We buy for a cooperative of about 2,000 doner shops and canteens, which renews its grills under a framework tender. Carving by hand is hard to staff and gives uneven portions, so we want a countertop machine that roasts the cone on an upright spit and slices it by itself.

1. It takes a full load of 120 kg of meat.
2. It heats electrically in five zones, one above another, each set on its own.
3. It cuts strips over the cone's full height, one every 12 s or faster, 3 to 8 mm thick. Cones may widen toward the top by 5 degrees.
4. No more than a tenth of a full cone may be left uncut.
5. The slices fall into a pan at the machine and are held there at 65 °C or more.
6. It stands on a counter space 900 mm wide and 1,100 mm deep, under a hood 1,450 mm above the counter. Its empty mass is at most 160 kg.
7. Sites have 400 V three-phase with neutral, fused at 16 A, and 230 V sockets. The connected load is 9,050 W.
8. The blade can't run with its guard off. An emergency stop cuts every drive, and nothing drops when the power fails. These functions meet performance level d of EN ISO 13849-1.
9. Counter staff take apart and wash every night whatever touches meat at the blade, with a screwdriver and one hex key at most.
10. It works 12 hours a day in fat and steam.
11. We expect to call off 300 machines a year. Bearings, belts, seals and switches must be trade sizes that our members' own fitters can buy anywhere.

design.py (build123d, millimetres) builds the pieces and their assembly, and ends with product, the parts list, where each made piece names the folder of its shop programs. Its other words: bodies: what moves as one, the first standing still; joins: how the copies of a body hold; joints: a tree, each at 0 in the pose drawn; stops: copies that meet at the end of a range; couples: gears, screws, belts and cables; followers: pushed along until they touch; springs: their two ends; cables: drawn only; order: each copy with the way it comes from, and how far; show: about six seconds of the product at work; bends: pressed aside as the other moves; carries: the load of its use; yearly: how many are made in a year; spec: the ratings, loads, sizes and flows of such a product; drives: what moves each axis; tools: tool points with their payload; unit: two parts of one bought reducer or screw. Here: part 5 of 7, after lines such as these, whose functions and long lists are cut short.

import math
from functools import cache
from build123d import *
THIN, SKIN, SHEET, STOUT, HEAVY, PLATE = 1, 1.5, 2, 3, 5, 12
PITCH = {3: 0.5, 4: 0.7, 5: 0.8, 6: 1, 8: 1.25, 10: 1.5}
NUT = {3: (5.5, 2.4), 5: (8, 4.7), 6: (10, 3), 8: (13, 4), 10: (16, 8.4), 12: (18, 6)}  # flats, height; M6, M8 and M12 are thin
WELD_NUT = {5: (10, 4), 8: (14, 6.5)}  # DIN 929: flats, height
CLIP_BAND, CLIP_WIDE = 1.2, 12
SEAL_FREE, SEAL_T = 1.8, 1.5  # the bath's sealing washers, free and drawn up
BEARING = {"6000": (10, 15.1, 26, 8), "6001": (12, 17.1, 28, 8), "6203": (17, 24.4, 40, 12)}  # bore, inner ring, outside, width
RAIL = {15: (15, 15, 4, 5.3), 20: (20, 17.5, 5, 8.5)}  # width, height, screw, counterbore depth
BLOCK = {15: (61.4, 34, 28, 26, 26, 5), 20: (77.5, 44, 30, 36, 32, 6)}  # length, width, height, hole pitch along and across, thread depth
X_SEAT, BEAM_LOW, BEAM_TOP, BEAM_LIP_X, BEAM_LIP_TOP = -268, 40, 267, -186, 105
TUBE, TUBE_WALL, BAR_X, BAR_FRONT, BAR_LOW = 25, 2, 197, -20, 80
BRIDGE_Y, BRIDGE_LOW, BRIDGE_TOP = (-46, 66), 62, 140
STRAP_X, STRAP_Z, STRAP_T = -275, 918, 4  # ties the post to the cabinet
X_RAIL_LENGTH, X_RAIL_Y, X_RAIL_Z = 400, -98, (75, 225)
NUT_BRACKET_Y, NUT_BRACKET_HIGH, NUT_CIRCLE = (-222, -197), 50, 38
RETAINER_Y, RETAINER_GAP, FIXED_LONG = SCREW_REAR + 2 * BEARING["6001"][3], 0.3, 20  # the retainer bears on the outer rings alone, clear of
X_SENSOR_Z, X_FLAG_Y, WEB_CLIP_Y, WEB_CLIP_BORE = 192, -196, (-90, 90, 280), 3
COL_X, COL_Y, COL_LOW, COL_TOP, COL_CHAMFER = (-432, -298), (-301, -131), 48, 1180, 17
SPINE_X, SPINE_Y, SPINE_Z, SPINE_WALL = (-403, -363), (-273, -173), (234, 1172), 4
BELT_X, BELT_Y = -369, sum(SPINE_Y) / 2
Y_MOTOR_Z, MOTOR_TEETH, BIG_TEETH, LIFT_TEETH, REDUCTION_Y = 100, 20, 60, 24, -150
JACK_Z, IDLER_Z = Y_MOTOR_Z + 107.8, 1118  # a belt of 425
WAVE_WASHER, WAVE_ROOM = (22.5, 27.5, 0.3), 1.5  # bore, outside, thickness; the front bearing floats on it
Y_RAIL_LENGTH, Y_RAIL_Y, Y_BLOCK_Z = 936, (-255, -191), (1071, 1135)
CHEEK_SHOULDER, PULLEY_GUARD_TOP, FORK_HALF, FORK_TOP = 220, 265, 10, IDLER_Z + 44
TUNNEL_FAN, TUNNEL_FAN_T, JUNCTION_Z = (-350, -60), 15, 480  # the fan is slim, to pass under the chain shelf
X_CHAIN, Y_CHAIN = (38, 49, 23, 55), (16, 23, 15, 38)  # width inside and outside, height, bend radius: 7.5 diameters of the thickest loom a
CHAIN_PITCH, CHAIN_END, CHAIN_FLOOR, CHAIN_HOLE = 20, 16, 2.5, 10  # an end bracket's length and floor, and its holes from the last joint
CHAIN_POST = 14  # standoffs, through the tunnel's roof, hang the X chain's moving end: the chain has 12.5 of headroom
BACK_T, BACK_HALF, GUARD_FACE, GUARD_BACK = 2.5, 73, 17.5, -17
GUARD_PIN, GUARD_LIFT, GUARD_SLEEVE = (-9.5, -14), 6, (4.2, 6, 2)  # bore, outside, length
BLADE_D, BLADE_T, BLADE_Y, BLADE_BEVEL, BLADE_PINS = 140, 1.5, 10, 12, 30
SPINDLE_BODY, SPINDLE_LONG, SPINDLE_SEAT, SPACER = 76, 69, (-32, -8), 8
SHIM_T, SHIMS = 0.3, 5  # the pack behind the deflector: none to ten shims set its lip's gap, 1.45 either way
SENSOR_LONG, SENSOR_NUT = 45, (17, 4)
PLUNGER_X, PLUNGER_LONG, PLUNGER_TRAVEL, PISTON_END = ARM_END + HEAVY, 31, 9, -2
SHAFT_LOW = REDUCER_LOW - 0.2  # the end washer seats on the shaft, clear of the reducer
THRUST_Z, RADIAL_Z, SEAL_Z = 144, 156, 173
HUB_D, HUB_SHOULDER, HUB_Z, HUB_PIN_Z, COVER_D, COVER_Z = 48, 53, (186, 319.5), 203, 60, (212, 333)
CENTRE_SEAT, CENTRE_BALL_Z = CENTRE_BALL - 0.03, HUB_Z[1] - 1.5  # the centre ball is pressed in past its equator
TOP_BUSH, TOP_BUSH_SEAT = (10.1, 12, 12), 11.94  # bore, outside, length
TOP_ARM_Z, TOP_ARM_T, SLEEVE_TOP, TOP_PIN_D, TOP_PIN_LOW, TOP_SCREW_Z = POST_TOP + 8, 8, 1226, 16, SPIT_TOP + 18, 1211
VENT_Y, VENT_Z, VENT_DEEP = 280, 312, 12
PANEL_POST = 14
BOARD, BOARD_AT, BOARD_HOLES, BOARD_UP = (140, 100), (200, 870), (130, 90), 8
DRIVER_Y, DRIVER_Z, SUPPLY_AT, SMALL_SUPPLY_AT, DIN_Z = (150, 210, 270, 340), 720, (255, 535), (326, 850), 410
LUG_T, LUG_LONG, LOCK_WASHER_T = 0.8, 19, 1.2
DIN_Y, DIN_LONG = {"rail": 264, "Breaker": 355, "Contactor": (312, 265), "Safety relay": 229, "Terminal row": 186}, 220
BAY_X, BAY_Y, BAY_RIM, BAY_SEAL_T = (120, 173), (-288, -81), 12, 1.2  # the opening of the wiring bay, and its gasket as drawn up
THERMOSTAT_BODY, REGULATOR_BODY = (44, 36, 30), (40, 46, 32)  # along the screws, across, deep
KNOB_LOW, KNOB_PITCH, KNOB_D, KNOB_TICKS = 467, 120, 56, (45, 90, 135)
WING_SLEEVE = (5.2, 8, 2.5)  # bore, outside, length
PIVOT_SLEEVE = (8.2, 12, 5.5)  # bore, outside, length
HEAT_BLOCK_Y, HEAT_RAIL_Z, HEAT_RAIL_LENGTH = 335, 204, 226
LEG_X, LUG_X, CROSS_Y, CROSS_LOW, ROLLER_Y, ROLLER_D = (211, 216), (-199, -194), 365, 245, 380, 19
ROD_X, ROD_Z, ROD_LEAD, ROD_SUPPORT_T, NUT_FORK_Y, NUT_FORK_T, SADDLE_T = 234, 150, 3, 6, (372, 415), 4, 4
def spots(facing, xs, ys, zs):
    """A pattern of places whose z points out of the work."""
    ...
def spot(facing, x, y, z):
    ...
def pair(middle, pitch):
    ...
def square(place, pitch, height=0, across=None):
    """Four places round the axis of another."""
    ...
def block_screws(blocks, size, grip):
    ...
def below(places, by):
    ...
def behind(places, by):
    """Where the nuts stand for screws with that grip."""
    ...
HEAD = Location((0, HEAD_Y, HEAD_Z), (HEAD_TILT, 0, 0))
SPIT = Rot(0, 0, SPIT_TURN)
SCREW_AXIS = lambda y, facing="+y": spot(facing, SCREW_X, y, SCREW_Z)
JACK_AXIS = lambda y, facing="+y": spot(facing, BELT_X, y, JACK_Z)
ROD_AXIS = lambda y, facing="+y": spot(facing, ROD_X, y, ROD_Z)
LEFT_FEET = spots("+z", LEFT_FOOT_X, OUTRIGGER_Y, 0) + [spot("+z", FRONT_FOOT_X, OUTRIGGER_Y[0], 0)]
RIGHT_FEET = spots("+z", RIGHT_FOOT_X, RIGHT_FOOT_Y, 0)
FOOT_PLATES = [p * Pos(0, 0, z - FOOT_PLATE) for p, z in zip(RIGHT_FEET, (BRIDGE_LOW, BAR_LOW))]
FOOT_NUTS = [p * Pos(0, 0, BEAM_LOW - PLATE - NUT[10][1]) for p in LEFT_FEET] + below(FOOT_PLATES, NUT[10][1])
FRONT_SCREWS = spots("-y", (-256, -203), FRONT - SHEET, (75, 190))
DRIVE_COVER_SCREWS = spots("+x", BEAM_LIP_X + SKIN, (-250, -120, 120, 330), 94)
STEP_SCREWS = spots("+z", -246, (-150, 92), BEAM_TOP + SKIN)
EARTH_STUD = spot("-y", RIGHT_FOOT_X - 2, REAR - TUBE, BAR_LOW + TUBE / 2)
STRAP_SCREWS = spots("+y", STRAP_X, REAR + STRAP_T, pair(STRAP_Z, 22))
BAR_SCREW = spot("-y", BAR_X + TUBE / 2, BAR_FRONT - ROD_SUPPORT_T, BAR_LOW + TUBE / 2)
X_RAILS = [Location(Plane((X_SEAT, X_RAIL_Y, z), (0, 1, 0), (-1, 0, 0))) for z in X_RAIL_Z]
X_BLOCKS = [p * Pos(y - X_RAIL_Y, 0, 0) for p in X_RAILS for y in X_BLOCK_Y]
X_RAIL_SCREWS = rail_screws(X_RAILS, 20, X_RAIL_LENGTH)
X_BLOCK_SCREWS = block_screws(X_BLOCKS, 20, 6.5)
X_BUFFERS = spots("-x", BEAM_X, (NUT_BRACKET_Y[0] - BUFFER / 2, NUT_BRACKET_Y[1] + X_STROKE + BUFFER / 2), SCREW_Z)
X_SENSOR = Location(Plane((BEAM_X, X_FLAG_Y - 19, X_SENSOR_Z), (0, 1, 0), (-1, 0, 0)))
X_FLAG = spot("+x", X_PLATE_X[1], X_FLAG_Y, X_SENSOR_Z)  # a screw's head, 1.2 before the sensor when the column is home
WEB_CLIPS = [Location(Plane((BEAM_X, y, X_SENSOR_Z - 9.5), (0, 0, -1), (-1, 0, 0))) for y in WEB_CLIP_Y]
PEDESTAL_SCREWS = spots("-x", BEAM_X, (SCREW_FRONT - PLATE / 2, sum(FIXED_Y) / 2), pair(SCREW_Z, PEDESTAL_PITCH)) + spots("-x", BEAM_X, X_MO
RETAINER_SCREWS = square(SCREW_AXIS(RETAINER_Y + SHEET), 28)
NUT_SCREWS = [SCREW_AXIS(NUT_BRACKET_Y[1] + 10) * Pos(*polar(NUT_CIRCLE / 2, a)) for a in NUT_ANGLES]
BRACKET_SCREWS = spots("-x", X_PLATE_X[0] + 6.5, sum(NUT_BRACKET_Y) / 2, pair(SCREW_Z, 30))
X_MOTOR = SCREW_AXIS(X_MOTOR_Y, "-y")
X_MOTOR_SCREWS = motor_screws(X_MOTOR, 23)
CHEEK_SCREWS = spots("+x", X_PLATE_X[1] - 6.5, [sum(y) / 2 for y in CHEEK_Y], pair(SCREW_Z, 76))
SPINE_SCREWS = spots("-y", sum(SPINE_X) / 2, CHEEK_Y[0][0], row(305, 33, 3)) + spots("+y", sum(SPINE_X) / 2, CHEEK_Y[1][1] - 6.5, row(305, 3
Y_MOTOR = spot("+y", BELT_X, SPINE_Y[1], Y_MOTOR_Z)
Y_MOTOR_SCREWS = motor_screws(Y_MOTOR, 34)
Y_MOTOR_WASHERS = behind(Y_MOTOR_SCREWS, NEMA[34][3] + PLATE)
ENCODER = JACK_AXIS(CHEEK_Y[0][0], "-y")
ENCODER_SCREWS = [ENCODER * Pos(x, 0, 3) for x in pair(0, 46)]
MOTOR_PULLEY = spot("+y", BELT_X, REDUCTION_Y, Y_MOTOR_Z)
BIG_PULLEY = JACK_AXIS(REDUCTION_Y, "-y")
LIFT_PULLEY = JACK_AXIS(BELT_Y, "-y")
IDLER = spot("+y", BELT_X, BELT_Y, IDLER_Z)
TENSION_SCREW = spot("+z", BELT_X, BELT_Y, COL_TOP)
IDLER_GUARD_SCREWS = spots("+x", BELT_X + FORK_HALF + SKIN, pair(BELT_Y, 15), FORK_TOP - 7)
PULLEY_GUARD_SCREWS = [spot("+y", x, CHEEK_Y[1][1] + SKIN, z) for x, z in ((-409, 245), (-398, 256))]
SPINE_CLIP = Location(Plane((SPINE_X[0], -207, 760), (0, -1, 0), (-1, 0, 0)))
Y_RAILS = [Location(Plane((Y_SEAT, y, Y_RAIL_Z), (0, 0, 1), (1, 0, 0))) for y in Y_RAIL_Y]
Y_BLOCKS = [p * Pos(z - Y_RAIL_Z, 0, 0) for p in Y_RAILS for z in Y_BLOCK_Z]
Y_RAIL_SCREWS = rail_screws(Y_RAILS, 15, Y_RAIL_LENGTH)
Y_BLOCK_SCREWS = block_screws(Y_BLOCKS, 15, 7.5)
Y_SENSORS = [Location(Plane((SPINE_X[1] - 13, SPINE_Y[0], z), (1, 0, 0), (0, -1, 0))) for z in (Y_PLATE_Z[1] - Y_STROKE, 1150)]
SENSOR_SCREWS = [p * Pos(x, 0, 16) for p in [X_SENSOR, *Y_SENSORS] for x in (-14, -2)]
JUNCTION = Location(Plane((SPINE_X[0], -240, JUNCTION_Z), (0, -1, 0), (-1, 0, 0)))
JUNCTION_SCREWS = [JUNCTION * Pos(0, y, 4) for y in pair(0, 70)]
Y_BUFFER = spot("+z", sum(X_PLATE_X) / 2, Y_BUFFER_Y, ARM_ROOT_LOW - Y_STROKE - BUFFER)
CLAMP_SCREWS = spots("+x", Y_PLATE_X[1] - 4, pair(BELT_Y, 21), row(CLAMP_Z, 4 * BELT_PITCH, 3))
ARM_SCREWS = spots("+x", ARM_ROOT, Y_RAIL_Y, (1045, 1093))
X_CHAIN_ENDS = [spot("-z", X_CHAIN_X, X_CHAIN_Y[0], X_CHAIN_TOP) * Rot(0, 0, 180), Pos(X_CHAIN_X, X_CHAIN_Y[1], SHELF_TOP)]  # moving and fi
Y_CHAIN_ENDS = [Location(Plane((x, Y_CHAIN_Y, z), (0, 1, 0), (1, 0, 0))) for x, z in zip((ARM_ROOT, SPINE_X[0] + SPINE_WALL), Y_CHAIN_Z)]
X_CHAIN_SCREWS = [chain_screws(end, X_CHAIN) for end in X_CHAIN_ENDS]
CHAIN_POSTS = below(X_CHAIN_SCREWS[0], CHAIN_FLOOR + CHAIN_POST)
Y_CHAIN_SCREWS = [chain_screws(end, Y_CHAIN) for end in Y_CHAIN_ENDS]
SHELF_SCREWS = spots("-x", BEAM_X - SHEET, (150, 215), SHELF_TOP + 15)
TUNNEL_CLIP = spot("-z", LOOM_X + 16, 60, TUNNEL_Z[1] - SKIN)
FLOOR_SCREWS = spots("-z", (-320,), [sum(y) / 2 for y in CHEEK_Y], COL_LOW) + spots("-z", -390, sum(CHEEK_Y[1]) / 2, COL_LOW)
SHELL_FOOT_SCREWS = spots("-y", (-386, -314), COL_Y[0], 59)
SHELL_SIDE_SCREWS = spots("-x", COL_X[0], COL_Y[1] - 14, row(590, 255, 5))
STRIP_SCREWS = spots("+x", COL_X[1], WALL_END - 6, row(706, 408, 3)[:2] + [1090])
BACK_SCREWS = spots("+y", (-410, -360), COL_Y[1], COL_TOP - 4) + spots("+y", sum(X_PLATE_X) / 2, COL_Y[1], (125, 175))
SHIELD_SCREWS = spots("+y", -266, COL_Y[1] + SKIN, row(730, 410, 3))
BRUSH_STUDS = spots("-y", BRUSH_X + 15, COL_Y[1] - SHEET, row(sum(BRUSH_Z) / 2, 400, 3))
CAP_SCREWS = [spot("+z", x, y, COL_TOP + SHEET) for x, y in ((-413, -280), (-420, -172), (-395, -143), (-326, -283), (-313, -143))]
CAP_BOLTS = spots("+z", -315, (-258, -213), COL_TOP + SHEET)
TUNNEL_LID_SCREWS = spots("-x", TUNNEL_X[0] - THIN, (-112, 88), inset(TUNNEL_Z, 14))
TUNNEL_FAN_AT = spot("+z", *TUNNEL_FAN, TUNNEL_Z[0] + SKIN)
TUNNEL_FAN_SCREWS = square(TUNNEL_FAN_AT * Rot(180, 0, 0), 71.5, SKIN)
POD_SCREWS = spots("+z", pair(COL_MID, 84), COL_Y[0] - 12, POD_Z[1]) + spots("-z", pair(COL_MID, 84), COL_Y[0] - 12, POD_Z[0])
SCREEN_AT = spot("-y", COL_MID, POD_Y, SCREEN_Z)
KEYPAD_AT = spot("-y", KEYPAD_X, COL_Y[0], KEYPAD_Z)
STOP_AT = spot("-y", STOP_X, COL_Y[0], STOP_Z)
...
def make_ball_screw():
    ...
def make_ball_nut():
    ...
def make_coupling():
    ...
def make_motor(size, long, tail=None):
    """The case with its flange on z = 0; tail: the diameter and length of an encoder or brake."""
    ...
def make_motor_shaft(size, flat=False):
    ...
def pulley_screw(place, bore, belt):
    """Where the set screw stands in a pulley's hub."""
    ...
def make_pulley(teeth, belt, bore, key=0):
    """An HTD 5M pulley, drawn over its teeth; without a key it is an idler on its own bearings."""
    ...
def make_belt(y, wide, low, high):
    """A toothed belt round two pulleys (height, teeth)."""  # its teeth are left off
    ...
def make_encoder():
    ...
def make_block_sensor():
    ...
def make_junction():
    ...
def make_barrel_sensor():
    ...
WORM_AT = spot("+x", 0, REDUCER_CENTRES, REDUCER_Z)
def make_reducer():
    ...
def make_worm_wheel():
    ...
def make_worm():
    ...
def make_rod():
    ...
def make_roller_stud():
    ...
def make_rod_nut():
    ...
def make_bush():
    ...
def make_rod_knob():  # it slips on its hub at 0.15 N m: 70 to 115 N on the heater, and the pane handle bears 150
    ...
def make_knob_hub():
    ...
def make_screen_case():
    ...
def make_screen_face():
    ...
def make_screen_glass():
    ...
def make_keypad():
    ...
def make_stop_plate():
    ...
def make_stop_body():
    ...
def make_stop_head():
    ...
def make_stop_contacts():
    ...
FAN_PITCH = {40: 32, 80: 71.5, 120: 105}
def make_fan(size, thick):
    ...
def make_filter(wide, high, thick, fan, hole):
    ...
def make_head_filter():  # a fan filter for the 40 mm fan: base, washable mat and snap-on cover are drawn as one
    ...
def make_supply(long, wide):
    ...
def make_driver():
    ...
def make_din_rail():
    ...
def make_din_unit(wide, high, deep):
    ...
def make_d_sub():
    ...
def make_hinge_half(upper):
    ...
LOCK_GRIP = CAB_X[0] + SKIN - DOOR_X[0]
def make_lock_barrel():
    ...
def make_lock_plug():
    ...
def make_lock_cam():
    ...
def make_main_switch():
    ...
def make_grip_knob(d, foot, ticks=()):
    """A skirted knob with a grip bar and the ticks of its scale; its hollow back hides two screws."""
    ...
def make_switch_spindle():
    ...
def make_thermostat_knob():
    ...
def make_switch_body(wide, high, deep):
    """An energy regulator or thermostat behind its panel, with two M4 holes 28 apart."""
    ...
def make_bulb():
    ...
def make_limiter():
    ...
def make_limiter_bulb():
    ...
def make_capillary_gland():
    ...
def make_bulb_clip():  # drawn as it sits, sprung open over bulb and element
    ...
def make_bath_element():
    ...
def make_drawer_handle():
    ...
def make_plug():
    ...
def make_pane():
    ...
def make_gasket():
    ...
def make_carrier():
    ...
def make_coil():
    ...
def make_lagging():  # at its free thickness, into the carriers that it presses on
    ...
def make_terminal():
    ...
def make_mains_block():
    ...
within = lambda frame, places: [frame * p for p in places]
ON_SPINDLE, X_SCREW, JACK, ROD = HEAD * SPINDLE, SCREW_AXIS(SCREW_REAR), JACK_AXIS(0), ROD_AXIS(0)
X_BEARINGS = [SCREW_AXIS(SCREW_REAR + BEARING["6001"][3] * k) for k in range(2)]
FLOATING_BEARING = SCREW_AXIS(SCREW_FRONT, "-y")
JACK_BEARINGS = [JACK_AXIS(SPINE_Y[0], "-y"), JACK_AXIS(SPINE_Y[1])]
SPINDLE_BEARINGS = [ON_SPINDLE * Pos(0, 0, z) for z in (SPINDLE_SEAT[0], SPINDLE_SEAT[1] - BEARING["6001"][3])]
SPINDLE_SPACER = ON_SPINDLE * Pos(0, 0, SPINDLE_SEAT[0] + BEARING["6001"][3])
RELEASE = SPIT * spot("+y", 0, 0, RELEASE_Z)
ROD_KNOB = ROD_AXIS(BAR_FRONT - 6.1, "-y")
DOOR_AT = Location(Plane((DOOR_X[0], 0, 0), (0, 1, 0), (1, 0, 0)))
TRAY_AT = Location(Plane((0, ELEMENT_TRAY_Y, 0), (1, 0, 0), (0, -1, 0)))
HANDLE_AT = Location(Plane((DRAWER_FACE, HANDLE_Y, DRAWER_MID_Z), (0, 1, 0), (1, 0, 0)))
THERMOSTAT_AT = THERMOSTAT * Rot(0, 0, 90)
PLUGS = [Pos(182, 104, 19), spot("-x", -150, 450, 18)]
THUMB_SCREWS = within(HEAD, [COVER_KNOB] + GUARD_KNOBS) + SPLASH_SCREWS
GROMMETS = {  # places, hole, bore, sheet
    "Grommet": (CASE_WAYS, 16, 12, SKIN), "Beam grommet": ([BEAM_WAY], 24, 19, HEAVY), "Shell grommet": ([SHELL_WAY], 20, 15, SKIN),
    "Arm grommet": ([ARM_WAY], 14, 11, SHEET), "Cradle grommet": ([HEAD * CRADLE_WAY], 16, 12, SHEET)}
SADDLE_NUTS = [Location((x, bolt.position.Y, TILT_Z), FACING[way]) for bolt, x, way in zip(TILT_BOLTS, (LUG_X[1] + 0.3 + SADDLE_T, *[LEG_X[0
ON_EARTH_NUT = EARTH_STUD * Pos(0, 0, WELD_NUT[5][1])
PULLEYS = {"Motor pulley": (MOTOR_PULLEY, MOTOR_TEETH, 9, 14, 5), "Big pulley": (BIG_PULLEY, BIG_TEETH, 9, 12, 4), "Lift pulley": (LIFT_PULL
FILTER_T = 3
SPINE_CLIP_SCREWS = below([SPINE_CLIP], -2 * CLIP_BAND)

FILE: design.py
CLINCHED = {  # size, and the places in each sheet: no screw holds in thin sheet alone
    "Case nut": (3, {
        "Heater case": behind(HEAT_BACK_SCREWS[:8], THIN + SKIN),
        "Switch box": behind(HEAT_BACK_SCREWS[8:], THIN + SKIN) + behind(BOX_SCREWS, 2 * SKIN),
        "Element tray": behind(TERMINALS, SKIN),
        "Tunnel": behind(TUNNEL_LID_SCREWS, THIN + SKIN),
        "Chain shelf": behind(X_CHAIN_SCREWS[1], CHAIN_FLOOR + SHEET),
        "Door": behind(VENT_SCREWS, THIN + SKIN),
        "Drawer": behind(DRAWER_SCREWS, 2 * SKIN),
        "Drawer wall": behind(BAY_SCREWS, 2 * SKIN + BAY_SEAL_T)}),
    "Panel nut": (4, {
        "Panel": behind(DRIVER_SCREWS, 3 + SHEET) + behind(DIN_SCREWS, 1 + SHEET),
        "Socket bracket": behind(SOCKET_BRACKET_SCREWS, SKIN + SHEET),
        "Column floor": behind(SHELL_FOOT_SCREWS, SKIN + SHEET),
        "Column back": behind(SHELL_SIDE_SCREWS + SHIELD_SCREWS, SKIN + SHEET),
        "Slot strip": behind(STRIP_SCREWS, SKIN + SHEET),
        "Pod bracket": behind(POD_SCREWS, SKIN + SHEET),
        "Arm back": behind(DEFLECTOR_SCREWS, SKIN + SHIMS * SHIM_T + SHEET),
        "Cradle": behind(within(HEAD, COVER_SCREWS), SKIN + 0.1 + SHEET),
        "Blade back": behind(within(HEAD, GUARD_SCREWS), GUARD_SLEEVE[2] + BACK_T)}),
    "Runner nut": (5, {
        "Runner": behind(BATH_SCREWS[:1], SKIN + SHEET),
        "Rear runner": behind(BATH_SCREWS[1:], SKIN + SHEET),
        "Blade back": behind(THUMB_SCREWS[1:3], SKIN + 0.1 + BACK_T),
        "Cradle end": behind(THUMB_SCREWS[:1], SKIN + SHEET),
        "Arm floor": behind(SPLASH_SCREWS, SKIN + SHEET),
        "Heater lid": behind(WING_PIVOTS, WING_SLEEVE[2] + SHEET),
        "Heater roof": behind(WING_PINS, SHEET) + behind(WING_CLAMPS, SKIN + SHEET),
        "Cabinet": behind(STRAP_SCREWS, STRAP_T + SKIN)}),
    "Spine nut": (6, {"Spine": behind(SPINE_SCREWS[:3], PLATE + SPINE_WALL) + behind(SPINE_SCREWS[3:], PLATE - 6.5 + SPINE_WALL)}),
}
NUT_SHEETS = {name: [sheet for sheet, places in sheets.items() for _ in places] for name, (_, sheets) in CLINCHED.items()}  # the sheet of each copy

STANDARD = {  # the screws of the drives, the head, the hub cover and the wings' pivots go in with medium thread locker
    **{name: (f"CLINCH M{size}", sum(sheets.values(), [])) for name, (size, sheets) in CLINCHED.items()},
    "Foot nut": ("ISO4032 M10", FOOT_NUTS),
    "Drive cover screw": ("ISO7380 M4x6", DRIVE_COVER_SCREWS + STEP_SCREWS),
    "X rail screw": ("ISO4762 M5x14", X_RAIL_SCREWS + HEAT_RAIL_SCREWS),
    "X block screw": ("ISO4762 M5x12", X_BLOCK_SCREWS),
    "X sensor screw": ("ISO4762 M3x20", SENSOR_SCREWS[:2]),
    "X flag": ("ISO4762 M8x12", below([X_FLAG], -NUT[8][1])),
    "X flag nut": ("ISO4035 M8", [X_FLAG]),
    "Web clip screw": ("ISO7380 M4x6", below(WEB_CLIPS, -2 * CLIP_BAND) + SHELF_SCREWS),
    "Pedestal screw": ("ISO4762 M6x16", PEDESTAL_SCREWS),
    "Retainer screw": ("ISO4762 M4x10", RETAINER_SCREWS),
    "Lock nut": ("ISO4035 M12x1", [SCREW_AXIS(RETAINER_Y + SPACER + NUT[12][1] * k) for k in range(2)]),  # jammed against each other
    "Ball nut screw": ("ISO4762 M5x20", NUT_SCREWS),
    "Bracket screw": ("ISO4762 M6x16", BRACKET_SCREWS + CHEEK_SCREWS),
    "X motor screw": ("ISO4762 M5x16", X_MOTOR_SCREWS),
    "Spine screw": ("ISO4762 M6x20", SPINE_SCREWS),
    "Y motor screw": ("ISO4762 M6x30", Y_MOTOR_SCREWS),
    "Y motor washer": ("ISO7089 M6", Y_MOTOR_WASHERS),
    "Encoder screw": ("ISO4762 M3x10", ENCODER_SCREWS),

    "Pulley screw": ("ISO4026 M5x5", [pulley_screw(p, bore, belt) for p, _, belt, bore, _ in PULLEYS.values()]),
    "Idler pin": ("ISO2338 10x28", below([IDLER], 14)),
    "Tension screw": ("ISO10642 M6x30", [TENSION_SCREW]),
    "Tension nut": ("ISO4035 M6", [Pos(BELT_X, BELT_Y, FORK_TOP)] + below(Y_MOTOR_WASHERS, -1.6)),  # at the idler, and at the motor's slots
    "Pulley guard screw": ("ISO7380 M4x8", PULLEY_GUARD_SCREWS + IDLER_GUARD_SCREWS + SPINE_CLIP_SCREWS),
    "Y rail screw": ("ISO4762 M4x14", Y_RAIL_SCREWS),
    "Y block screw": ("ISO4762 M4x12", Y_BLOCK_SCREWS),
    "Y sensor screw": ("ISO4762 M3x20", SENSOR_SCREWS[2:]),
    "Junction screw": ("ISO4762 M4x8", JUNCTION_SCREWS),
    "Clamp screw": ("ISO4762 M3x30", CLAMP_SCREWS),
    "Arm screw": ("ISO10642 M6x16", ARM_SCREWS),
    "Chain post": (f"STANDOFF M3x{CHAIN_POST}", CHAIN_POSTS),
    "Chain screw": ("ISO7380 M3x6", sum(X_CHAIN_SCREWS + Y_CHAIN_SCREWS, [])),
    "Shell screw": ("ISO7380 M4x6", SHELL_FOOT_SCREWS + SHELL_SIDE_SCREWS + STRIP_SCREWS + POD_SCREWS + SHIELD_SCREWS),
    "Back screw": ("ISO7380 M4x8", BACK_SCREWS + FLOOR_SCREWS + CAP_SCREWS),
    "Cap bolt": ("ISO4762 M5x10", CAP_BOLTS),
    "Tunnel lid screw": ("ISO7380 M3x6", TUNNEL_LID_SCREWS),
    "Tunnel fan screw": ("ISO7380 M4x12", TUNNEL_FAN_SCREWS),
    "Cover screw": ("ISO7380 M4x6", within(HEAD, COVER_SCREWS)),
    "Guard screw": ("ISO7380 M4x8", within(HEAD, GUARD_SCREWS)),
    "Housing screw": ("ISO7380 M4x10", within(HEAD, HOUSING_SCREWS) + DEFLECTOR_SCREWS),
    "Head fan screw": ("ISO7380 M3x12", within(HEAD, HEAD_FAN_SCREWS)),
    "Blade motor screw": ("ISO4762 M5x12", within(ON_SPINDLE, BLADE_MOTOR_SCREWS)),
    "Blade pin": ("ISO2338 4x8", within(ON_SPINDLE, below(BLADE_PIN_SPOTS, 6.7))),
    "Flange screw": ("ISO4026 M4x10", [ON_SPINDLE * FLANGE_SCREW]),
    "Spit housing screw": ("ISO4762 M6x20", SPIT_SCREWS),
    "Spit motor screw": ("ISO4762 M5x12", SPIT_MOTOR_SCREWS),
    "Shaft end screw": ("ISO4762 M6x12", [spot("-z", 0, 0, SHAFT_LOW - 1.6)]),
    "Hub screw": ("ISO4026 M5x8", [SPIT * HUB_SCREW]),
    "Drive ball": ("BALL 10", within(SPIT, DRIVE_BALLS)),
    "Centre ball": ("BALL 8", [Pos(0, 0, CENTRE_BALL_Z)]),
    "Top arm screw": ("ISO4762 M6x16", TOP_SCREWS),
    "Top arm dowel": ("ISO2338 6x16", below(TOP_DOWELS, 16)),
    "Cabinet screw": ("ISO7380 M5x8", CAB_SCREWS + STRAP_SCREWS),
    "Panel post": (f"STANDOFF M4x{PANEL_POST}", below(PANEL_SCREWS, SKIN + PANEL_POST)),
    "Panel screw": ("ISO7380 M4x8", PANEL_SCREWS + FRONT_SCREWS),
    "Clip stud": ("STUD M5x10", below(CLIPS, SKIN) + below(BRUSH_STUDS, SHEET) + below([TUNNEL_CLIP], SKIN)),
    "Clip nut": ("ISO4032 M5", below(CLIPS, -2 * CLIP_BAND) + below(BRUSH_STUDS, -SKIN) + below([TUNNEL_CLIP], -2 * CLIP_BAND)),
    "Bond screw": ("ISO4762 M5x10", [BOND_SCREW]),
    "Bond stud": ("STUD M5x10", below(EARTH_POINTS[1:], SKIN)),
    "Bond nut": ("ISO4032 M5", below(EARTH_POINTS, -LUG_T - LOCK_WASHER_T)),
    "Socket nut": ("ISO4032 M3", behind(SOCKET_SCREWS, 1 + SHEET)),
    "Board post": ("STANDOFF M3x10", below(BOARD_POSTS, SHEET)),
    "Board screw": ("ISO7380 M3x6", BOARD_SCREWS + SOCKET_SCREWS),
    "Driver screw": ("ISO4762 M4x8", DRIVER_SCREWS),
    "Supply screw": ("ISO7380 M4x6", SUPPLY_SCREWS + DIN_SCREWS + SOCKET_BRACKET_SCREWS),
    "Vent screw": ("ISO7380 M3x6", VENT_SCREWS),
    "Door fan screw": ("ISO7380 M4x10", DOOR_FAN_SCREWS),
    "Cam screw": ("ISO7380 M5x6", [p * spot("-z", 0, 0, -LOCK_GRIP - 2) for p in LOCKS]),
    "Bath screw": ("ISO7380 M5x6", BATH_SCREWS + [BAR_SCREW]),
    "Drawer screw": ("ISO7380 M3x6", DRAWER_SCREWS + BAY_SCREWS),
    "Handle screw": ("ISO4762 M6x10", HANDLE_SCREWS),
    "Thermostat screw": ("ISO7380 M4x8", THERMOSTAT_SCREWS + LIMITER_SCREWS),
    "Heater block screw": ("ISO4762 M5x10", HEAT_BLOCK_SCREWS),
    "Rod nut screw": ("ISO4762 M4x8", ROD_NUT_SCREWS),
    "Roller nut": ("ISO4035 M6", behind([ROLLER], HEAVY)),
    "Hood screw": ("ISO4762 M4x6", [HOOD_SCREW]),
    "Hanger screw": ("ISO4762 M6x12", [p * HANGER_SCREW for p in HANGERS]),
    "Tilt bolt": ("ISO4762 M8x18", TILT_BOLTS),
    "Tilt washer": ("ISO7089 M8", below(TILT_BOLTS, 1.6)),
    "Tray stud": ("STUD M5x10", below(TRAY_STUDS, SKIN)),
    "Tray nut": ("ISO4032 M5", below(TRAY_STUDS, -SKIN)),
    "Terminal screw": ("ISO4762 M3x10", below(TERMINALS, -6)),
    "Heater back screw": ("ISO7380 M3x6", HEAT_BACK_SCREWS + BOX_SCREWS),
    "Switch screw": ("ISO7380 M4x6", SWITCH_SCREWS),
    "Mains block screw": ("ISO4762 M4x10", MAINS_BLOCK_SCREWS),
    "Wing pivot": ("ISO7380 M5x8", WING_PIVOTS),
    "Wing clamp": ("ISO7380 M5x6", WING_CLAMPS),
}


def fitted(name):
    code, places = STANDARD[name]
    return [place * standard(code) for place in places]


def placed(places, part):
    return [place * part for place in places]


def grommets(name):
    return placed(GROMMETS[name][0], make_grommet(*GROMMETS[name][1:]))


if __name__ == "__main__":
    assembly = Compound(children=[
        make_beam(),  # Beam-1
        make_bulkhead(),  # Bulkhead-1
        make_bridge(),  # Bridge-1
        make_bridge_end(),  # Bridge end-1
        make_side_bar(),  # Side bar-1
        make_bar_cap(),  # Bar cap-1
        make_rod_support(),  # Rod support-1
        make_cross_tube(),  # Cross tube-1
        *placed(FOOT_PLATES, make_foot_plate()),  # Foot plate
        make_outrigger(),  # Outrigger-1
        make_rear_outrigger(),  # Rear outrigger-1
        make_runner(),  # Runner-1
        make_rear_runner(),  # Rear runner-1
        make_tray_rest(),  # Tray rest-1
        make_post(),  # Post-1
        make_post_cap(),  # Post cap-1
        *placed(LEFT_FEET, make_foot(32, 12, BEAM_LOW - 0.5)),  # Left foot
        RIGHT_FEET[0] * make_foot(50, 22, BRIDGE_LOW - 0.5),  # Middle foot-1
        RIGHT_FEET[1] * make_foot(50, 22, BAR_LOW - 0.5),  # Right foot-1
        *fitted("Foot nut"),  # Foot nut
        make_post_strap(),  # Post strap-1
        *fitted("Runner nut"),  # Runner nut
        EARTH_STUD * make_thin_nut(5, *WELD_NUT[5]),  # Earth nut-1
        ON_EARTH_NUT * make_ring(5.2, 24, 0.5),  # Earth disc-1
        ON_EARTH_NUT * make_earth_stud(),  # Earth stud-1
        *grommets("Beam grommet"),  # Beam grommet
        make_front_plate(),  # Front plate-1
        make_drive_cover(),  # Drive cover-1
        *fitted("Drive cover screw"),  # Drive cover screw
        make_step_cover(),  # Step cover-1
        *placed(X_RAILS, make_rail(20, X_RAIL_LENGTH)),  # X rail
        *fitted("X rail screw"),  # X rail screw
        *placed(X_BLOCKS, make_block(20)),  # X block
        *fitted("X block screw"),  # X block screw
        *placed(X_BUFFERS, make_buffer()),  # X buffer
        X_SENSOR * make_block_sensor(),  # X sensor-1
        *fitted("X sensor screw"),  # X sensor screw
        *fitted("X flag"),  # X flag
        *fitted("X flag nut"),  # X flag nut
        *placed(WEB_CLIPS, make_clip(WEB_CLIP_BORE, 4)),  # Web clip
        *fitted("Web clip screw"),  # Web clip screw
        make_floating_pedestal(),  # Floating pedestal-1
        make_fixed_pedestal(),  # Fixed pedestal-1
        make_motor_pedestal(),  # Motor pedestal-1
        *fitted("Pedestal screw"),  # Pedestal screw
        FLOATING_BEARING * inner_ring("6000"),  # Floating inner ring-1
        FLOATING_BEARING * outer_ring("6000"),  # Floating outer ring-1
        FLOATING_BEARING * Pos(0, 0, BEARING["6000"][3]) * make_circlip(9.6, 13.2, 1),  # Screw circlip-1
        *placed(X_BEARINGS, inner_ring("6001")),  # Fixed inner ring
        *placed(X_BEARINGS, outer_ring("6001")),  # Fixed outer ring
        make_retainer(),  # Retainer-1
        *fitted("Retainer screw"),  # Retainer screw
        SCREW_AXIS(RETAINER_Y) * make_spacer(),  # Spacer-1
        *fitted("Lock nut"),  # Lock nut
        X_SCREW * make_ball_screw(),  # Ball screw-1
        SCREW_AXIS(NUT_BRACKET_Y[1]) * make_ball_nut(),  # Ball nut-1
        *fitted("Ball nut screw"),  # Ball nut screw
        make_nut_bracket(),  # Nut bracket-1
        *fitted("Bracket screw"),  # Bracket screw
        *placed([X_MOTOR * Pos(0, 0, 22), ON_SPINDLE * BLADE_MOTOR * Pos(0, 0, 20.8)], make_coupling()),  # Coupling
        X_MOTOR * make_motor(23, 76, (40, 22)),  # X motor-1
        X_MOTOR * make_motor_shaft(23),  # X motor shaft-1
        *fitted("X motor screw"),  # X motor screw
        make_x_plate(),  # X plate-1
        make_trunking(),  # Trunking-1
        make_cheek(),  # Cheek-1
        make_rear_cheek(),  # Rear cheek-1
        Y_MOTOR * make_motor(34, 80, (70, 38)),  # Y motor-1
        Y_MOTOR * make_motor_shaft(34),  # Y motor shaft-1
        *fitted("Y motor screw"),  # Y motor screw
        *fitted("Y motor washer"),  # Y motor washer
        MOTOR_PULLEY * make_pulley(*PULLEYS["Motor pulley"][1:]),  # Motor pulley-1
        BIG_PULLEY * make_pulley(*PULLEYS["Big pulley"][1:]),  # Big pulley-1
        LIFT_PULLEY * make_pulley(*PULLEYS["Lift pulley"][1:]),  # Lift pulley-1
        *fitted("Pulley screw"),  # Pulley screw
        JACK * make_jackshaft(),  # Jackshaft-1
        JACK * spot("+x", 4.5, 0, JACK_KEYS[0]) * make_key(5, 20),  # Lift key-1
        JACK * spot("+x", 3.5, 0, JACK_KEYS[1]) * make_key(4, 16),  # Big pulley key-1
        *placed(JACK_BEARINGS, inner_ring("6001")),  # Jack inner ring
        *placed(JACK_BEARINGS, outer_ring("6001")),  # Jack outer ring
        JACK_AXIS(SPINE_Y[0] - BEARING["6001"][3] - WAVE_ROOM) * make_wave_washer(),  # Wave washer-1
        ENCODER * make_encoder(),  # Encoder-1
        ENCODER * Pos(0, 0, 1) * make_ring(8, 23, 8),  # Code wheel-1
        *fitted("Encoder screw"),  # Encoder screw
        make_belt(REDUCTION_Y, 9, (Y_MOTOR_Z, MOTOR_TEETH), (JACK_Z, BIG_TEETH)),  # Reduction belt-1
        make_belt(BELT_Y, 15, (JACK_Z, LIFT_TEETH), (IDLER_Z, LIFT_TEETH)),  # Lift belt-1
        make_spine(),  # Spine-1
        make_spine_back(),  # Spine back-1
        make_spine_top(),  # Spine top-1
        *fitted("Spine screw"),  # Spine screw
        make_idler_fork(),  # Idler fork-1
        IDLER * make_pulley(LIFT_TEETH, 15.5, 10.05),  # Idler-1
        *fitted("Idler pin"),  # Idler pin
        *fitted("Tension screw"),  # Tension screw
        *fitted("Tension nut"),  # Tension nut
        make_idler_guard(),  # Idler guard-1
        make_pulley_guard(),  # Pulley guard-1
        *fitted("Pulley guard screw"),  # Pulley guard screw
        *fitted("Spine nut"),  # Spine nut
        SPINE_CLIP * make_clip(SPINE_CLIP_BORE, 4),  # Spine clip-1
        *placed(Y_RAILS, make_rail(15, Y_RAIL_LENGTH)),  # Y rail
        *fitted("Y rail screw"),  # Y rail screw
        *placed(Y_BLOCKS, make_block(15)),  # Y block
        *fitted("Y block screw"),  # Y block screw
        *placed(Y_SENSORS, make_block_sensor()),  # Y sensor
        *fitted("Y sensor screw"),  # Y sensor screw
        JUNCTION * make_junction(),  # Junction-1
        *fitted("Junction screw"),  # Junction screw
        Y_BUFFER * make_buffer(),  # Y buffer-1
        make_y_plate(),  # Y plate-1
        make_clamp_block(),  # Clamp block-1
        make_clamp_plate(),  # Clamp plate-1
        *fitted("Clamp screw"),  # Clamp screw
        make_chain_shelf(),  # Chain shelf-1
        X_CHAIN_ENDS[0] * make_chain_end(X_CHAIN),  # X chain-1
        X_CHAIN_ENDS[1] * make_chain_end(X_CHAIN),  # X chain anchor-1
        Y_CHAIN_ENDS[0] * make_chain_end(Y_CHAIN),  # Y chain-1
        Y_CHAIN_ENDS[1] * make_chain_end(Y_CHAIN),  # Y chain anchor-1
        *fitted("Chain post"),  # Chain post
        *fitted("Chain screw"),  # Chain screw
        make_column_floor(),  # Column floor-1
        make_column_shell(),  # Column shell-1
        *fitted("Shell screw"),  # Shell screw
        make_slot_strip(),  # Slot strip-1
        make_column_back(),  # Column back-1
        *fitted("Back screw"),  # Back screw
        make_dark_strip(),  # Dark strip-1
        make_fat_shield(),  # Fat shield-1
        make_column_cap(),  # Column cap-1
        *fitted("Cap bolt"),  # Cap bolt
        make_tunnel(),  # Tunnel-1
        make_tunnel_lid(),  # Tunnel lid-1
        *fitted("Tunnel lid screw"),  # Tunnel lid screw
        TUNNEL_FAN_AT * make_filter(93, 110, FILTER_T, 80, 4.5),  # Tunnel filter-1
        TUNNEL_FAN_AT * Pos(0, 0, FILTER_T) * make_fan(80, TUNNEL_FAN_T),  # Tunnel fan-1
        *fitted("Tunnel fan screw"),  # Tunnel fan screw
        make_pod(),  # Pod-1
        *placed([Pos(x, 0, 0) for x in (COL_X[0], COL_X[1] - SKIN)], make_pod_cheek()),  # Pod cheek
        make_pod_bracket(),  # Pod bracket-1
        *grommets("Shell grommet"),  # Shell grommet
        SCREEN_AT * make_screen_case(),  # Screen case-1
        SCREEN_AT * make_screen_face(),  # Screen face-1
        SCREEN_AT * make_screen_glass(),  # Screen glass-1
        KEYPAD_AT * make_keypad(),  # Keypad-1

        STOP_AT * make_stop_plate(),  # Stop plate-1
        STOP_AT * make_stop_body(),  # Stop body-1
        STOP_AT * make_stop_head(),  # Stop head-1
        STOP_AT * Pos(0, 0, -SKIN - 6) * make_ring(22, 29, 6),  # Stop nut-1
        STOP_AT * make_stop_contacts(),  # Stop contacts-1
        make_arm_root(),  # Arm root-1
        *fitted("Arm screw"),  # Arm screw
        make_arm_floor(),  # Arm floor-1
        make_arm_front(),  # Arm front-1
        make_arm_back(),  # Arm back-1
        make_arm_top(),  # Arm top-1
        make_arm_tip(),  # Arm tip-1
        make_arm_end(),  # Arm end-1
        HEAD * make_cradle(),  # Cradle-1
        HEAD * make_cradle_end(),  # Cradle end-1
        HEAD * make_blade_back(),  # Blade back-1
        *grommets("Arm grommet"),  # Arm grommet
        *grommets("Cradle grommet"),  # Cradle grommet
        HEAD * HEAD_FILTER_AT * make_head_filter(),  # Head filter-1
        HEAD * HEAD_FAN_AT * make_fan(40, 10),  # Head fan-1
        *fitted("Head fan screw"),  # Head fan screw
        ON_SPINDLE * make_spindle_housing(),  # Spindle housing-1
        *fitted("Housing screw"),  # Housing screw
        ON_SPINDLE * make_spindle(),  # Spindle-1
        *placed(SPINDLE_BEARINGS, inner_ring("6001")),  # Spindle inner ring
        *placed(SPINDLE_BEARINGS, outer_ring("6001")),  # Spindle outer ring
        SPINDLE_SPACER * make_outer_spacer(),  # Outer spacer-1
        SPINDLE_SPACER * make_inner_spacer(),  # Inner spacer-1
        SPINDLE_BEARINGS[0] * Pos(0, 0, -1) * make_circlip(11.5, 15.1, 1),  # Spindle circlip-1
        ON_SPINDLE * Pos(0, 0, SPINDLE_SEAT[1]) * make_circlip(23.6, 29.4, 1.2),  # Bore circlip-1
        ON_SPINDLE * Pos(0, 0, -5) * make_seal(16, 30),  # Spindle seal-1
        ON_SPINDLE * BLADE_MOTOR * make_motor(23, 66),  # Blade motor-1
        ON_SPINDLE * BLADE_MOTOR * make_motor_shaft(23),  # Blade motor shaft-1
        *fitted("Blade motor screw"),  # Blade motor screw
        ON_SPINDLE * make_blade_flange(),  # Blade flange-1
        *fitted("Blade pin"),  # Blade pin
        *fitted("Flange screw"),  # Flange screw
        ON_SPINDLE * Pos(0, 0, BLADE_Y) * make_blade(),  # Blade-1
        ON_SPINDLE * Pos(0, 0, BLADE_Y + BLADE_T) * make_blade_screw(),  # Blade screw-1
        HEAD * SPINDLE_LOCK * make_lock_body(),  # Spindle lock-1
        HEAD * SPINDLE_LOCK * make_lock_pin(),  # Spindle lock pin-1
        DEFLECTOR * make_deflector(),  # Deflector-1
        *placed(SHIM_SPOTS, make_deflector_shim()),  # Deflector shim
        HEAD * make_motor_cover(),  # Motor cover-1
        HEAD * make_cover_end(),  # Cover end-1
        *fitted("Cover screw"),  # Cover screw
        HEAD * make_guard(),  # Guard-1
        *fitted("Guard screw"),  # Guard screw
        *placed(behind(within(HEAD, GUARD_SCREWS), 0), make_ring(*GUARD_SLEEVE)),  # Guard sleeve
        *placed(THUMB_SCREWS, make_thumb_screw()),  # Thumb screw
        make_splash_shield(),  # Splash shield-1
        FEELER * make_feeler(),  # Feeler-1
        CAM * make_feeler_cam(),  # Feeler cam-1
        SPRING_STUD * make_ball_stud(),  # Feeler ball-1
        *placed(FEELER_PINS, make_feeler_pin()),  # Feeler pin
        FEELER_PINS[2] * make_feeler_spring(),  # Feeler spring-1
        FEELER_SENSOR * make_barrel_sensor(),  # Feeler sensor-1
        GUARD_SENSOR * make_barrel_sensor(),  # Guard sensor-1
        *placed([p * Pos(0, 0, z) for p in (FEELER_SENSOR, GUARD_SENSOR) for z in (0, -SHEET - SENSOR_NUT[1])], make_thin_nut(12, *SENSOR_NUT)),  # Sensor nut
        PLUNGER * make_plunger_sleeve(),  # Plunger sleeve-1
        PLUNGER * make_plunger_pin(),  # Plunger pin-1
        PLUNGER * Pos(0, 0, PISTON_END) * make_plunger_spring(),  # Plunger spring-1
        PLUNGER * Pos(0, 0, PLUNGER_LONG) * make_ball_knob(),  # Ball knob-1
        make_reducer(),  # Reducer-1
        SPIT * make_worm_wheel(),  # Worm wheel-1
        WORM_AT * make_worm(),  # Worm-1
        SPIT_MOTOR * make_motor(23, 76, (40, 22)),  # Spit motor-1
        SPIT_MOTOR * make_motor_shaft(23, True),  # Spit motor shaft-1
        *fitted("Spit motor screw"),  # Spit motor screw
        make_spit_housing(),  # Spit housing-1
        *fitted("Spit housing screw"),  # Spit housing screw
        SPIT * make_spit_shaft(),  # Spit shaft-1
        SPIT * SPIT_KEY * Pos(0, 0, -3) * make_key(5, 32),  # Spit key-1
        Pos(0, 0, THRUST_Z) * make_ring(18, 30, 4.5),  # Thrust seat-1
        Pos(0, 0, THRUST_Z + 4.5) * make_ring(17, 29.6, 4.5),  # Thrust race-1
        Pos(0, 0, THRUST_Z + 9) * make_thrust_spacer(),  # Thrust spacer-1
        Pos(0, 0, RADIAL_Z) * inner_ring("6203"),  # Spit inner ring-1
        Pos(0, 0, RADIAL_Z) * outer_ring("6203"),  # Spit outer ring-1
        Pos(0, 0, SEAL_Z) * make_seal(25, 40),  # Spit seal-1
        Pos(0, 0, SHAFT_LOW - 1.6) * make_ring(6.4, 18, 1.6),  # Shaft end washer-1
        *fitted("Shaft end screw"),  # Shaft end screw
        SPIT * make_hub(),  # Hub-1
        SPIT * spot("+y", 0, 0, HUB_PIN_Z) * make_spring_pin(6, 40),  # Hub pin-1
        RELEASE * make_release_shaft(),  # Release shaft-1
        RELEASE * make_o_ring(),  # Release ring-1
        *fitted("Drive ball"),  # Drive ball
        *fitted("Centre ball"),  # Centre ball
        SPIT * make_hub_cover(),  # Hub cover-1
        *fitted("Hub screw"),  # Hub screw
        SPIT * make_spit_foot(),  # Spit foot-1
        SPIT * make_small_plate(),  # Small plate-1
        SPIT * make_spit_bar(),  # Spit bar-1
        SPIT * make_spit_tip(),  # Spit tip-1
        SPIT * make_meat_plate(),  # Meat plate-1
        make_top_arm(),  # Top arm-1
        *fitted("Top arm screw"),  # Top arm screw
        *fitted("Top arm dowel"),  # Top arm dowel
        make_top_sleeve(),  # Top sleeve-1
        make_top_pin(),  # Top pin-1
        Pos(0, 0, TOP_PIN_LOW) * make_ring(*TOP_BUSH),  # Top bush-1
        TOP_SCREW * make_wing_screw(),  # Wing screw-1
        make_cabinet(),  # Cabinet-1
        make_cabinet_roof(),  # Cabinet roof-1
        make_cabinet_floor(),  # Cabinet floor-1
        *fitted("Cabinet screw"),  # Cabinet screw
        *fitted("Bond screw"),  # Bond screw
        *fitted("Bond stud"),  # Bond stud
        *placed(EARTH_POINTS, make_earth_lug()),  # Earth lug
        *placed(below(EARTH_POINTS, -LUG_T), make_ring(5.1, 9.2, LOCK_WASHER_T)),  # Lock washer
        *fitted("Bond nut"),  # Bond nut
        CAB_GLAND * make_gland(16),  # Cabinet gland-1
        CAB_GLAND * Pos(0, 0, -SKIN - 2.8) * make_thin_nut(16, 19, 2.8),  # Cabinet gland nut-1
        make_socket_bracket(),  # Socket bracket-1
        SOCKET_AT * make_d_sub(),  # Socket-1
        *fitted("Socket nut"),  # Socket nut
        *fitted("Clip stud"),  # Clip stud
        *placed(CLIPS[:2], make_clip(CLIP_BORES[0], 5)),  # Door clip
        *placed(CLIPS[2:] + [TUNNEL_CLIP], make_clip(CLIP_BORES[2], 5)),  # Loom clip
        *fitted("Clip nut"),  # Clip nut
        make_panel(),  # Panel-1
        *fitted("Panel nut"),  # Panel nut
        *fitted("Panel post"),  # Panel post
        *fitted("Panel screw"),  # Panel screw
        *fitted("Board post"),  # Board post
        on_panel(*BOARD_AT) * Pos(0, 0, BOARD_UP) * make_main_board(),  # Main board-1
        *fitted("Board screw"),  # Board screw
        *placed(DRIVERS[:3], make_driver()),  # Stepper driver
        DRIVERS[3] * make_driver(),  # Blade driver-1
        *fitted("Driver screw"),  # Driver screw
        on_panel(*SUPPLY_AT) * make_supply(215, 115),  # Drive supply-1
        on_panel(*SMALL_SUPPLY_AT) * make_supply(99, 82),  # Control supply-1
        *fitted("Supply screw"),  # Supply screw
        on_panel(DIN_Y["rail"], DIN_Z) * make_din_rail(),  # DIN rail-1
        on_panel(DIN_Y["Breaker"], DIN_Z) * make_din_unit(36, 85, 72),  # Breaker-1
        *placed([on_panel(y, DIN_Z) for y in DIN_Y["Contactor"]], make_din_unit(45, 77, 80)),  # Contactor
        on_panel(DIN_Y["Safety relay"], DIN_Z) * make_din_unit(22.5, 80, 99),  # Safety relay-1
        on_panel(DIN_Y["Terminal row"], DIN_Z) * make_din_unit(62, 58, 48),  # Terminal row-1
        DOOR_AT * make_door(),  # Door-1
        make_door_seal(),  # Door seal-1
        *placed(HINGES, make_hinge_half(False)),  # Hinge foot
        *placed(HINGES, make_hinge_half(True)),  # Hinge head
        VENT_AT * Pos(0, 0, -SKIN - 25) * make_fan(120, 25),  # Door fan-1
        *fitted("Door fan screw"),  # Door fan screw
        VENT_AT * make_filter(120, 115, VENT_DEEP - THIN, 120, 8),  # Door filter-1
        VENT_AT * make_vent_hood(),  # Vent hood-1
        *fitted("Vent screw"),  # Vent screw
        *placed(LOCKS, make_lock_barrel()),  # Lock barrel
        *placed(LOCKS, make_lock_plug()),  # Lock plug
        *placed(LOCKS, make_lock_cam()),  # Lock cam
        *fitted("Cam screw"),  # Cam screw
        *placed(below(LOCKS, SKIN + 2.5), make_thin_nut(19, 22, 2.5)),  # Lock nut ring
        MAIN_SWITCH * make_main_switch(),  # Main switch-1
        MAIN_SWITCH * make_grip_knob(34, 5.5),  # Main switch knob-1
        MAIN_SWITCH * make_switch_spindle(),  # Main switch spindle-1
        MAIN_SWITCH * Pos(0, 0, -SKIN - 2.5) * make_thin_nut(22, 26, 2.5),  # Main switch nut-1
        make_bath(),  # Bath-1
        *fitted("Bath screw"),  # Bath screw
        make_front_rim(),  # Front rim-1
        make_right_rim(),  # Right rim-1
        make_left_rim(),  # Left rim-1
        make_rim_catch(),  # Rim catch-1
        make_deep_pan(),  # Deep pan-1
        make_strainer(),  # Strainer-1
        make_lid(),  # Lid-1
        TRAY_SLOPE * make_rear_tray(),  # Rear tray-1
        TRAY_SLOPE * make_tray_collar(),  # Tray collar-1
        make_drawer(),  # Drawer-1
        make_drawer_wall(),  # Drawer wall-1
        make_drawer_gasket(),  # Drawer gasket-1
        make_drawer_lid(),  # Drawer lid-1
        make_drawer_front(),  # Drawer front-1
        *fitted("Drawer screw"),  # Drawer screw
        HANDLE_AT * make_drawer_handle(),  # Drawer handle-1
        *fitted("Handle screw"),  # Handle screw
        THERMOSTAT_AT * Pos(0, 0, -2 * SKIN) * make_switch_body(*THERMOSTAT_BODY),  # Thermostat-1
        THERMOSTAT_AT * make_thermostat_knob(),  # Thermostat knob-1
        THERMOSTAT_AT * make_switch_spindle(),  # Thermostat spindle-1
        *fitted("Thermostat screw"),  # Thermostat screw
        BULB * make_bulb(),  # Thermostat bulb-1
        LIMITER * make_limiter(),  # Limiter-1
        LIMITER_BULB * make_limiter_bulb(),  # Limiter bulb-1
        *placed(BULB_CLIPS, make_bulb_clip()),  # Bulb clip
        CAPILLARY * make_capillary_gland(),  # Capillary gland-1
        *placed(below([BULB, CAPILLARY], (SEAL_T + SEAL_FREE) / 2), make_ring(10.2, 16, SEAL_FREE)),  # Bulb seal
        *placed(below([BULB, CAPILLARY], SEAL_T + SKIN + 3), make_thin_nut(10, 14, 3)),  # Bulb nut
        *placed(below(BATH_NUTS, SKIN + (SEAL_T + SEAL_FREE) / 2), make_ring(14.2, 19, SEAL_FREE)),  # Element seal
        BATH_ELEMENT * make_bath_element(),  # Bath element-1
        *placed(BATH_NUTS, make_thin_nut(14, 19, 4)),  # Element nut
        DRAWER_GLAND * make_gland(16),  # Drawer gland-1
        DRAWER_GLAND * Pos(0, 0, -SKIN - 2.8) * make_thin_nut(16, 19, 2.8),  # Drawer gland nut-1
        *placed(PLUGS, make_plug()),  # Plug
        HEAT_RAIL * make_rail(20, HEAT_RAIL_LENGTH),  # Heater rail-1
        HEAT_BLOCK * make_block(20),  # Heater block-1
        *fitted("Heater block screw"),  # Heater block screw
        *placed(HEAT_BUFFERS, make_buffer()),  # Heater buffer
        make_heater_slide(),  # Heater slide-1
        make_heater_lug(),  # Heater lug-1
        make_heater_tube(),  # Heater tube-1
        make_heater_leg(),  # Heater leg-1
        make_nut_fork(),  # Nut fork-1
        make_roller_hood(),  # Roller hood-1
        *fitted("Hood screw"),  # Hood screw
        ROLLER * make_roller_stud(),  # Roller stud-1
        *fitted("Roller nut"),  # Roller nut
        ROLLER * Pos(0, 0, 1) * make_ring(10.06, ROLLER_D, 8),  # Roller-1
        ROD * make_rod(),  # Rod-1
        ROD_AXIS(NUT_FORK_Y[0]) * make_rod_nut(),  # Rod nut-1
        *fitted("Rod nut screw"),  # Rod nut screw
        ROD_AXIS(BAR_FRONT) * make_bush(),  # Rod bush-1
        ROD_KNOB * make_rod_knob(),  # Rod knob-1
        ROD_KNOB * make_knob_hub(),  # Rod knob hub-1
        ROD * spot("+x", 0, 0, BAR_FRONT - 12) * make_spring_pin(3, 16),  # Knob pin-1
        make_saddle(),  # Saddle-1
        *placed(SADDLE_NUTS, make_thin_nut(8, *WELD_NUT[8])),  # Saddle nut
        *fitted("Tilt bolt"),  # Tilt bolt
        *fitted("Tilt washer"),  # Tilt washer
        TILT_BOLTS[0] * Pos(0, 0, -1.6 - PIVOT_SLEEVE[2]) * make_ring(*PIVOT_SLEEVE),  # Pivot sleeve-1
        make_heater_case(),  # Heater case-1
        make_heater_lid(),  # Heater lid-1
        make_heater_roof(),  # Heater roof-1
        make_pane_handle(),  # Pane handle-1
        *placed(HANGERS, make_hanger()),  # Hanger
        *fitted("Hanger screw"),  # Hanger screw
        *fitted("Tray stud"),  # Tray stud
        *fitted("Case nut"),  # Case nut
        *grommets("Grommet"),  # Grommet
        make_gasket(),  # Pane gasket-1
        make_pane(),  # Pane-1
        *placed(ELEMENT_SPOTS, make_carrier()),  # Element carrier
        *placed(ELEMENT_SPOTS, make_coil()),  # Element coil
        make_lagging(),  # Lagging-1
        TRAY_AT * make_element_tray(),  # Element tray-1
        *fitted("Tray nut"),  # Tray nut
        *placed(TERMINALS, make_terminal()),  # Terminal
        *fitted("Terminal screw"),  # Terminal screw
        make_heater_back(),  # Heater back-1
        *fitted("Heater back screw"),  # Heater back screw
        make_switch_box(),  # Switch box-1
        make_box_lid(),  # Box lid-1
        make_box_roof(),  # Box roof-1
        *placed([knob * Pos(0, 0, -SKIN) * Rot(0, 0, 90) for knob in KNOBS], make_switch_body(*REGULATOR_BODY)),  # Heat switch
        *placed(KNOBS, make_grip_knob(KNOB_D, 0.5, KNOB_TICKS)),  # Heat knob
        *placed(KNOBS, make_switch_spindle()),  # Heat spindle
        *fitted("Switch screw"),  # Switch screw
        make_mains_block(),  # Mains block-1
        *fitted("Mains block screw"),  # Mains block screw
        HEAT_GLAND * make_gland(25),  # Heater gland-1
        HEAT_GLAND * Pos(0, 0, -THIN - 3.5) * make_thin_nut(25, 30, 3.5),  # Heater gland nut-1
        BOX_PLUG * make_blanking_plug(),  # Blanking plug-1
        BOX_PLUG * Pos(0, 0, -SHEET - 3.5) * make_thin_nut(25, 30, 3.5),  # Blanking plug nut-1
        WINGS[0] * make_left_wing(),  # Left wing-1
        WINGS[1] * make_right_wing(),  # Right wing-1
        *placed(WING_PINS, make_wing_pin()),  # Wing pin
        *placed(behind(WING_PIVOTS, 0), make_ring(*WING_SLEEVE)),  # Wing sleeve
        *fitted("Wing pivot"),  # Wing pivot
        *fitted("Wing clamp"),  # Wing clamp
    ])


# ---- Product

STAINLESS, ALUMINIUM = "stainless steel 304", "aluminium 6061-T6"
X, Y, Z, LEFT, FORE, DOWNWARD = (1, 0, 0), (0, 1, 0), (0, 0, 1), (-1, 0, 0), (0, -1, 0), (0, 0, -1)
at = lambda place, z=0: [round(v, 3) for v in (place * Pos(0, 0, z)).position]
axis = lambda place, sign=1: [round(sign * v, 6) for v in Plane(place).z_dir]
names = lambda text: [name.strip() for name in text.split(",")]


def thread(places, d, span, male=False, pitch=None):
    return [{"male": male, "d": d, "pitch": pitch or PITCH[d], "from": at(p, span[0]), "to": at(p, span[1])} for p in places]


def male(d, span, pitch=None):
    return thread([Location()], d, span, True, pitch)


def female(d, span, pitch=None):
    return thread([Location()], d, span, False, pitch)


def made(text, material=STAINLESS, finish="stainless steel"):
    return {name: {"folder": name.lower().replace(" ", "_"), "material": material, "finish": finish} for name in names(text)}


def bought(what, material, finish, grams, threads=None, **more):
    return {"bought": what, "material": material, "finish": finish, "grams": grams, **({"threads": threads} if threads else {}), **more}


def rail(size, length):
    return bought(f"profile rail {size}, {length} long", "bearing steel", "ground steel", round(length * {15: 1.45, 20: 2.21}[size]))


def carriage(size):
    return bought(f"ball carriage for profile rail {size}", "bearing steel", "ground steel", {15: 180, 20: 300}[size], thread(block_screws([Location()], size, 0), RAIL[size][2], (0, -BLOCK[size][5])))


def unit(what, **parts):
    """The parts of one bought unit: name = (material, finish, grams, threads)."""
    return {name.replace("_", " "): bought(what, *part) for name, part in parts.items()}


def rings(name, size):
    return {f"{name} {ring} ring": {"bought": f"BEARING {size}"} for ring in ("inner", "outer")}

def gland(name, d, nut, what="cable gland"):
    return {name: bought(f"{what} M{d}x1.5, nickel-plated brass", "brass", "nickel", d * 1.5, male(d, (0, -8), 1.5)),
            name + " nut": bought(f"hex lock nut M{d}x1.5", "brass", "nickel", round(d / 6, 1), female(d, (0, nut), 1.5))}


def mat(size, grams):
    return bought(f"air filter mat G3, {size}", "felt", "grey felt", grams)


def fan(name, size, thick, watts, grams, air_filter):
    screw = 3 if size == 40 else 4
    return {name + " fan": bought(f"axial fan {size} x {thick}, 24 V {watts} W, with threaded inserts", "PBT-GF30", "black plastic", grams, thread(square(Location(), FAN_PITCH[size]), screw, (0, thick))),
            name + " filter": air_filter}


def supply(volts, watts, long, grams, peak=""):
    return bought(f"enclosed power supply 230 V to {volts} V {watts} W, {watts / volts:.1f} A{peak}", "aluminium", "aluminium", grams, thread(square(Location(), SUPPLY_HOLES[long][0], 0, SUPPLY_HOLES[long][1]), 4, (0, 6)))


BUFFER_ENTRY = lambda finish: bought("buffer 20 x 20, stud M6 x 8, polyurethane", "TPU", finish, 12, male(6, (0, -8)))
FLAT_SENSOR = bought("flat shielded inductive proximity sensor, 24 V PNP, 4 mm", "PBT-GF30", "black plastic", 25)
STEPPER_23 = "closed-loop NEMA 23 stepper motor with encoder, 56 x 76, shaft 8, 1.9 N m, 2.8 A"
SPINDLE_ENTRY = ("steel", "zinc steel", 5)
SWITCH_THREADS = thread(spots("+z", pair(0, 28), 0, 0), 4, (0, -8))

pieces = {
    **made("""Beam, Bulkhead, Bridge, Bridge end, Side bar, Bar cap, Rod support, Cross tube, Foot plate, Outrigger, Rear outrigger, Runner, Rear runner, Tray rest,
        Post, Post cap, Post strap, Front plate, Drive cover, Step cover, Retainer, Spacer, Jackshaft, Spine, Spine back, Spine top, Idler guard, Pulley guard, Column floor, Column shell, Slot strip,
        Column back, Fat shield, Column cap, Tunnel, Tunnel lid, Pod, Pod cheek, Pod bracket, Arm root, Arm floor, Arm front, Arm back, Arm top, Arm tip, Arm end,
        Cradle, Cradle end, Blade back, Spindle, Outer spacer, Blade flange, Blade screw, Motor cover, Cover end, Guard, Thumb screw, Splash shield, Feeler,
        Feeler pin, Feeler spring, Plunger sleeve, Plunger pin, Plunger spring, Spit housing, Spit shaft, Thrust spacer, Hub, Hub cover, Spit foot,
        Small plate, Spit bar, Spit tip, Meat plate, Top arm, Top sleeve, Top pin, Cabinet, Cabinet roof, Cabinet floor, Socket bracket, Panel, Door, Vent hood, Bath,
        Front rim, Right rim, Left rim, Rim catch, Deep pan, Strainer, Lid, Rear tray, Tray collar, Drawer, Drawer wall, Drawer lid, Drawer front, Heater slide, Heater lug,
        Heater tube, Heater leg, Roller hood, Nut fork, Hanger, Saddle, Heater case, Heater lid, Heater roof, Pane handle, Element tray, Heater back, Switch box, Box lid, Box roof,
        Left wing, Right wing, Wing pin"""),
    **made("Floating pedestal, Fixed pedestal, Motor pedestal, Nut bracket, X plate, Cheek, Rear cheek, Idler fork, Y plate, Clamp block, Clamp plate, Spindle housing", ALUMINIUM, "aluminium"),
    **made("Blade, Release shaft", "stainless steel 420", "ground steel"),
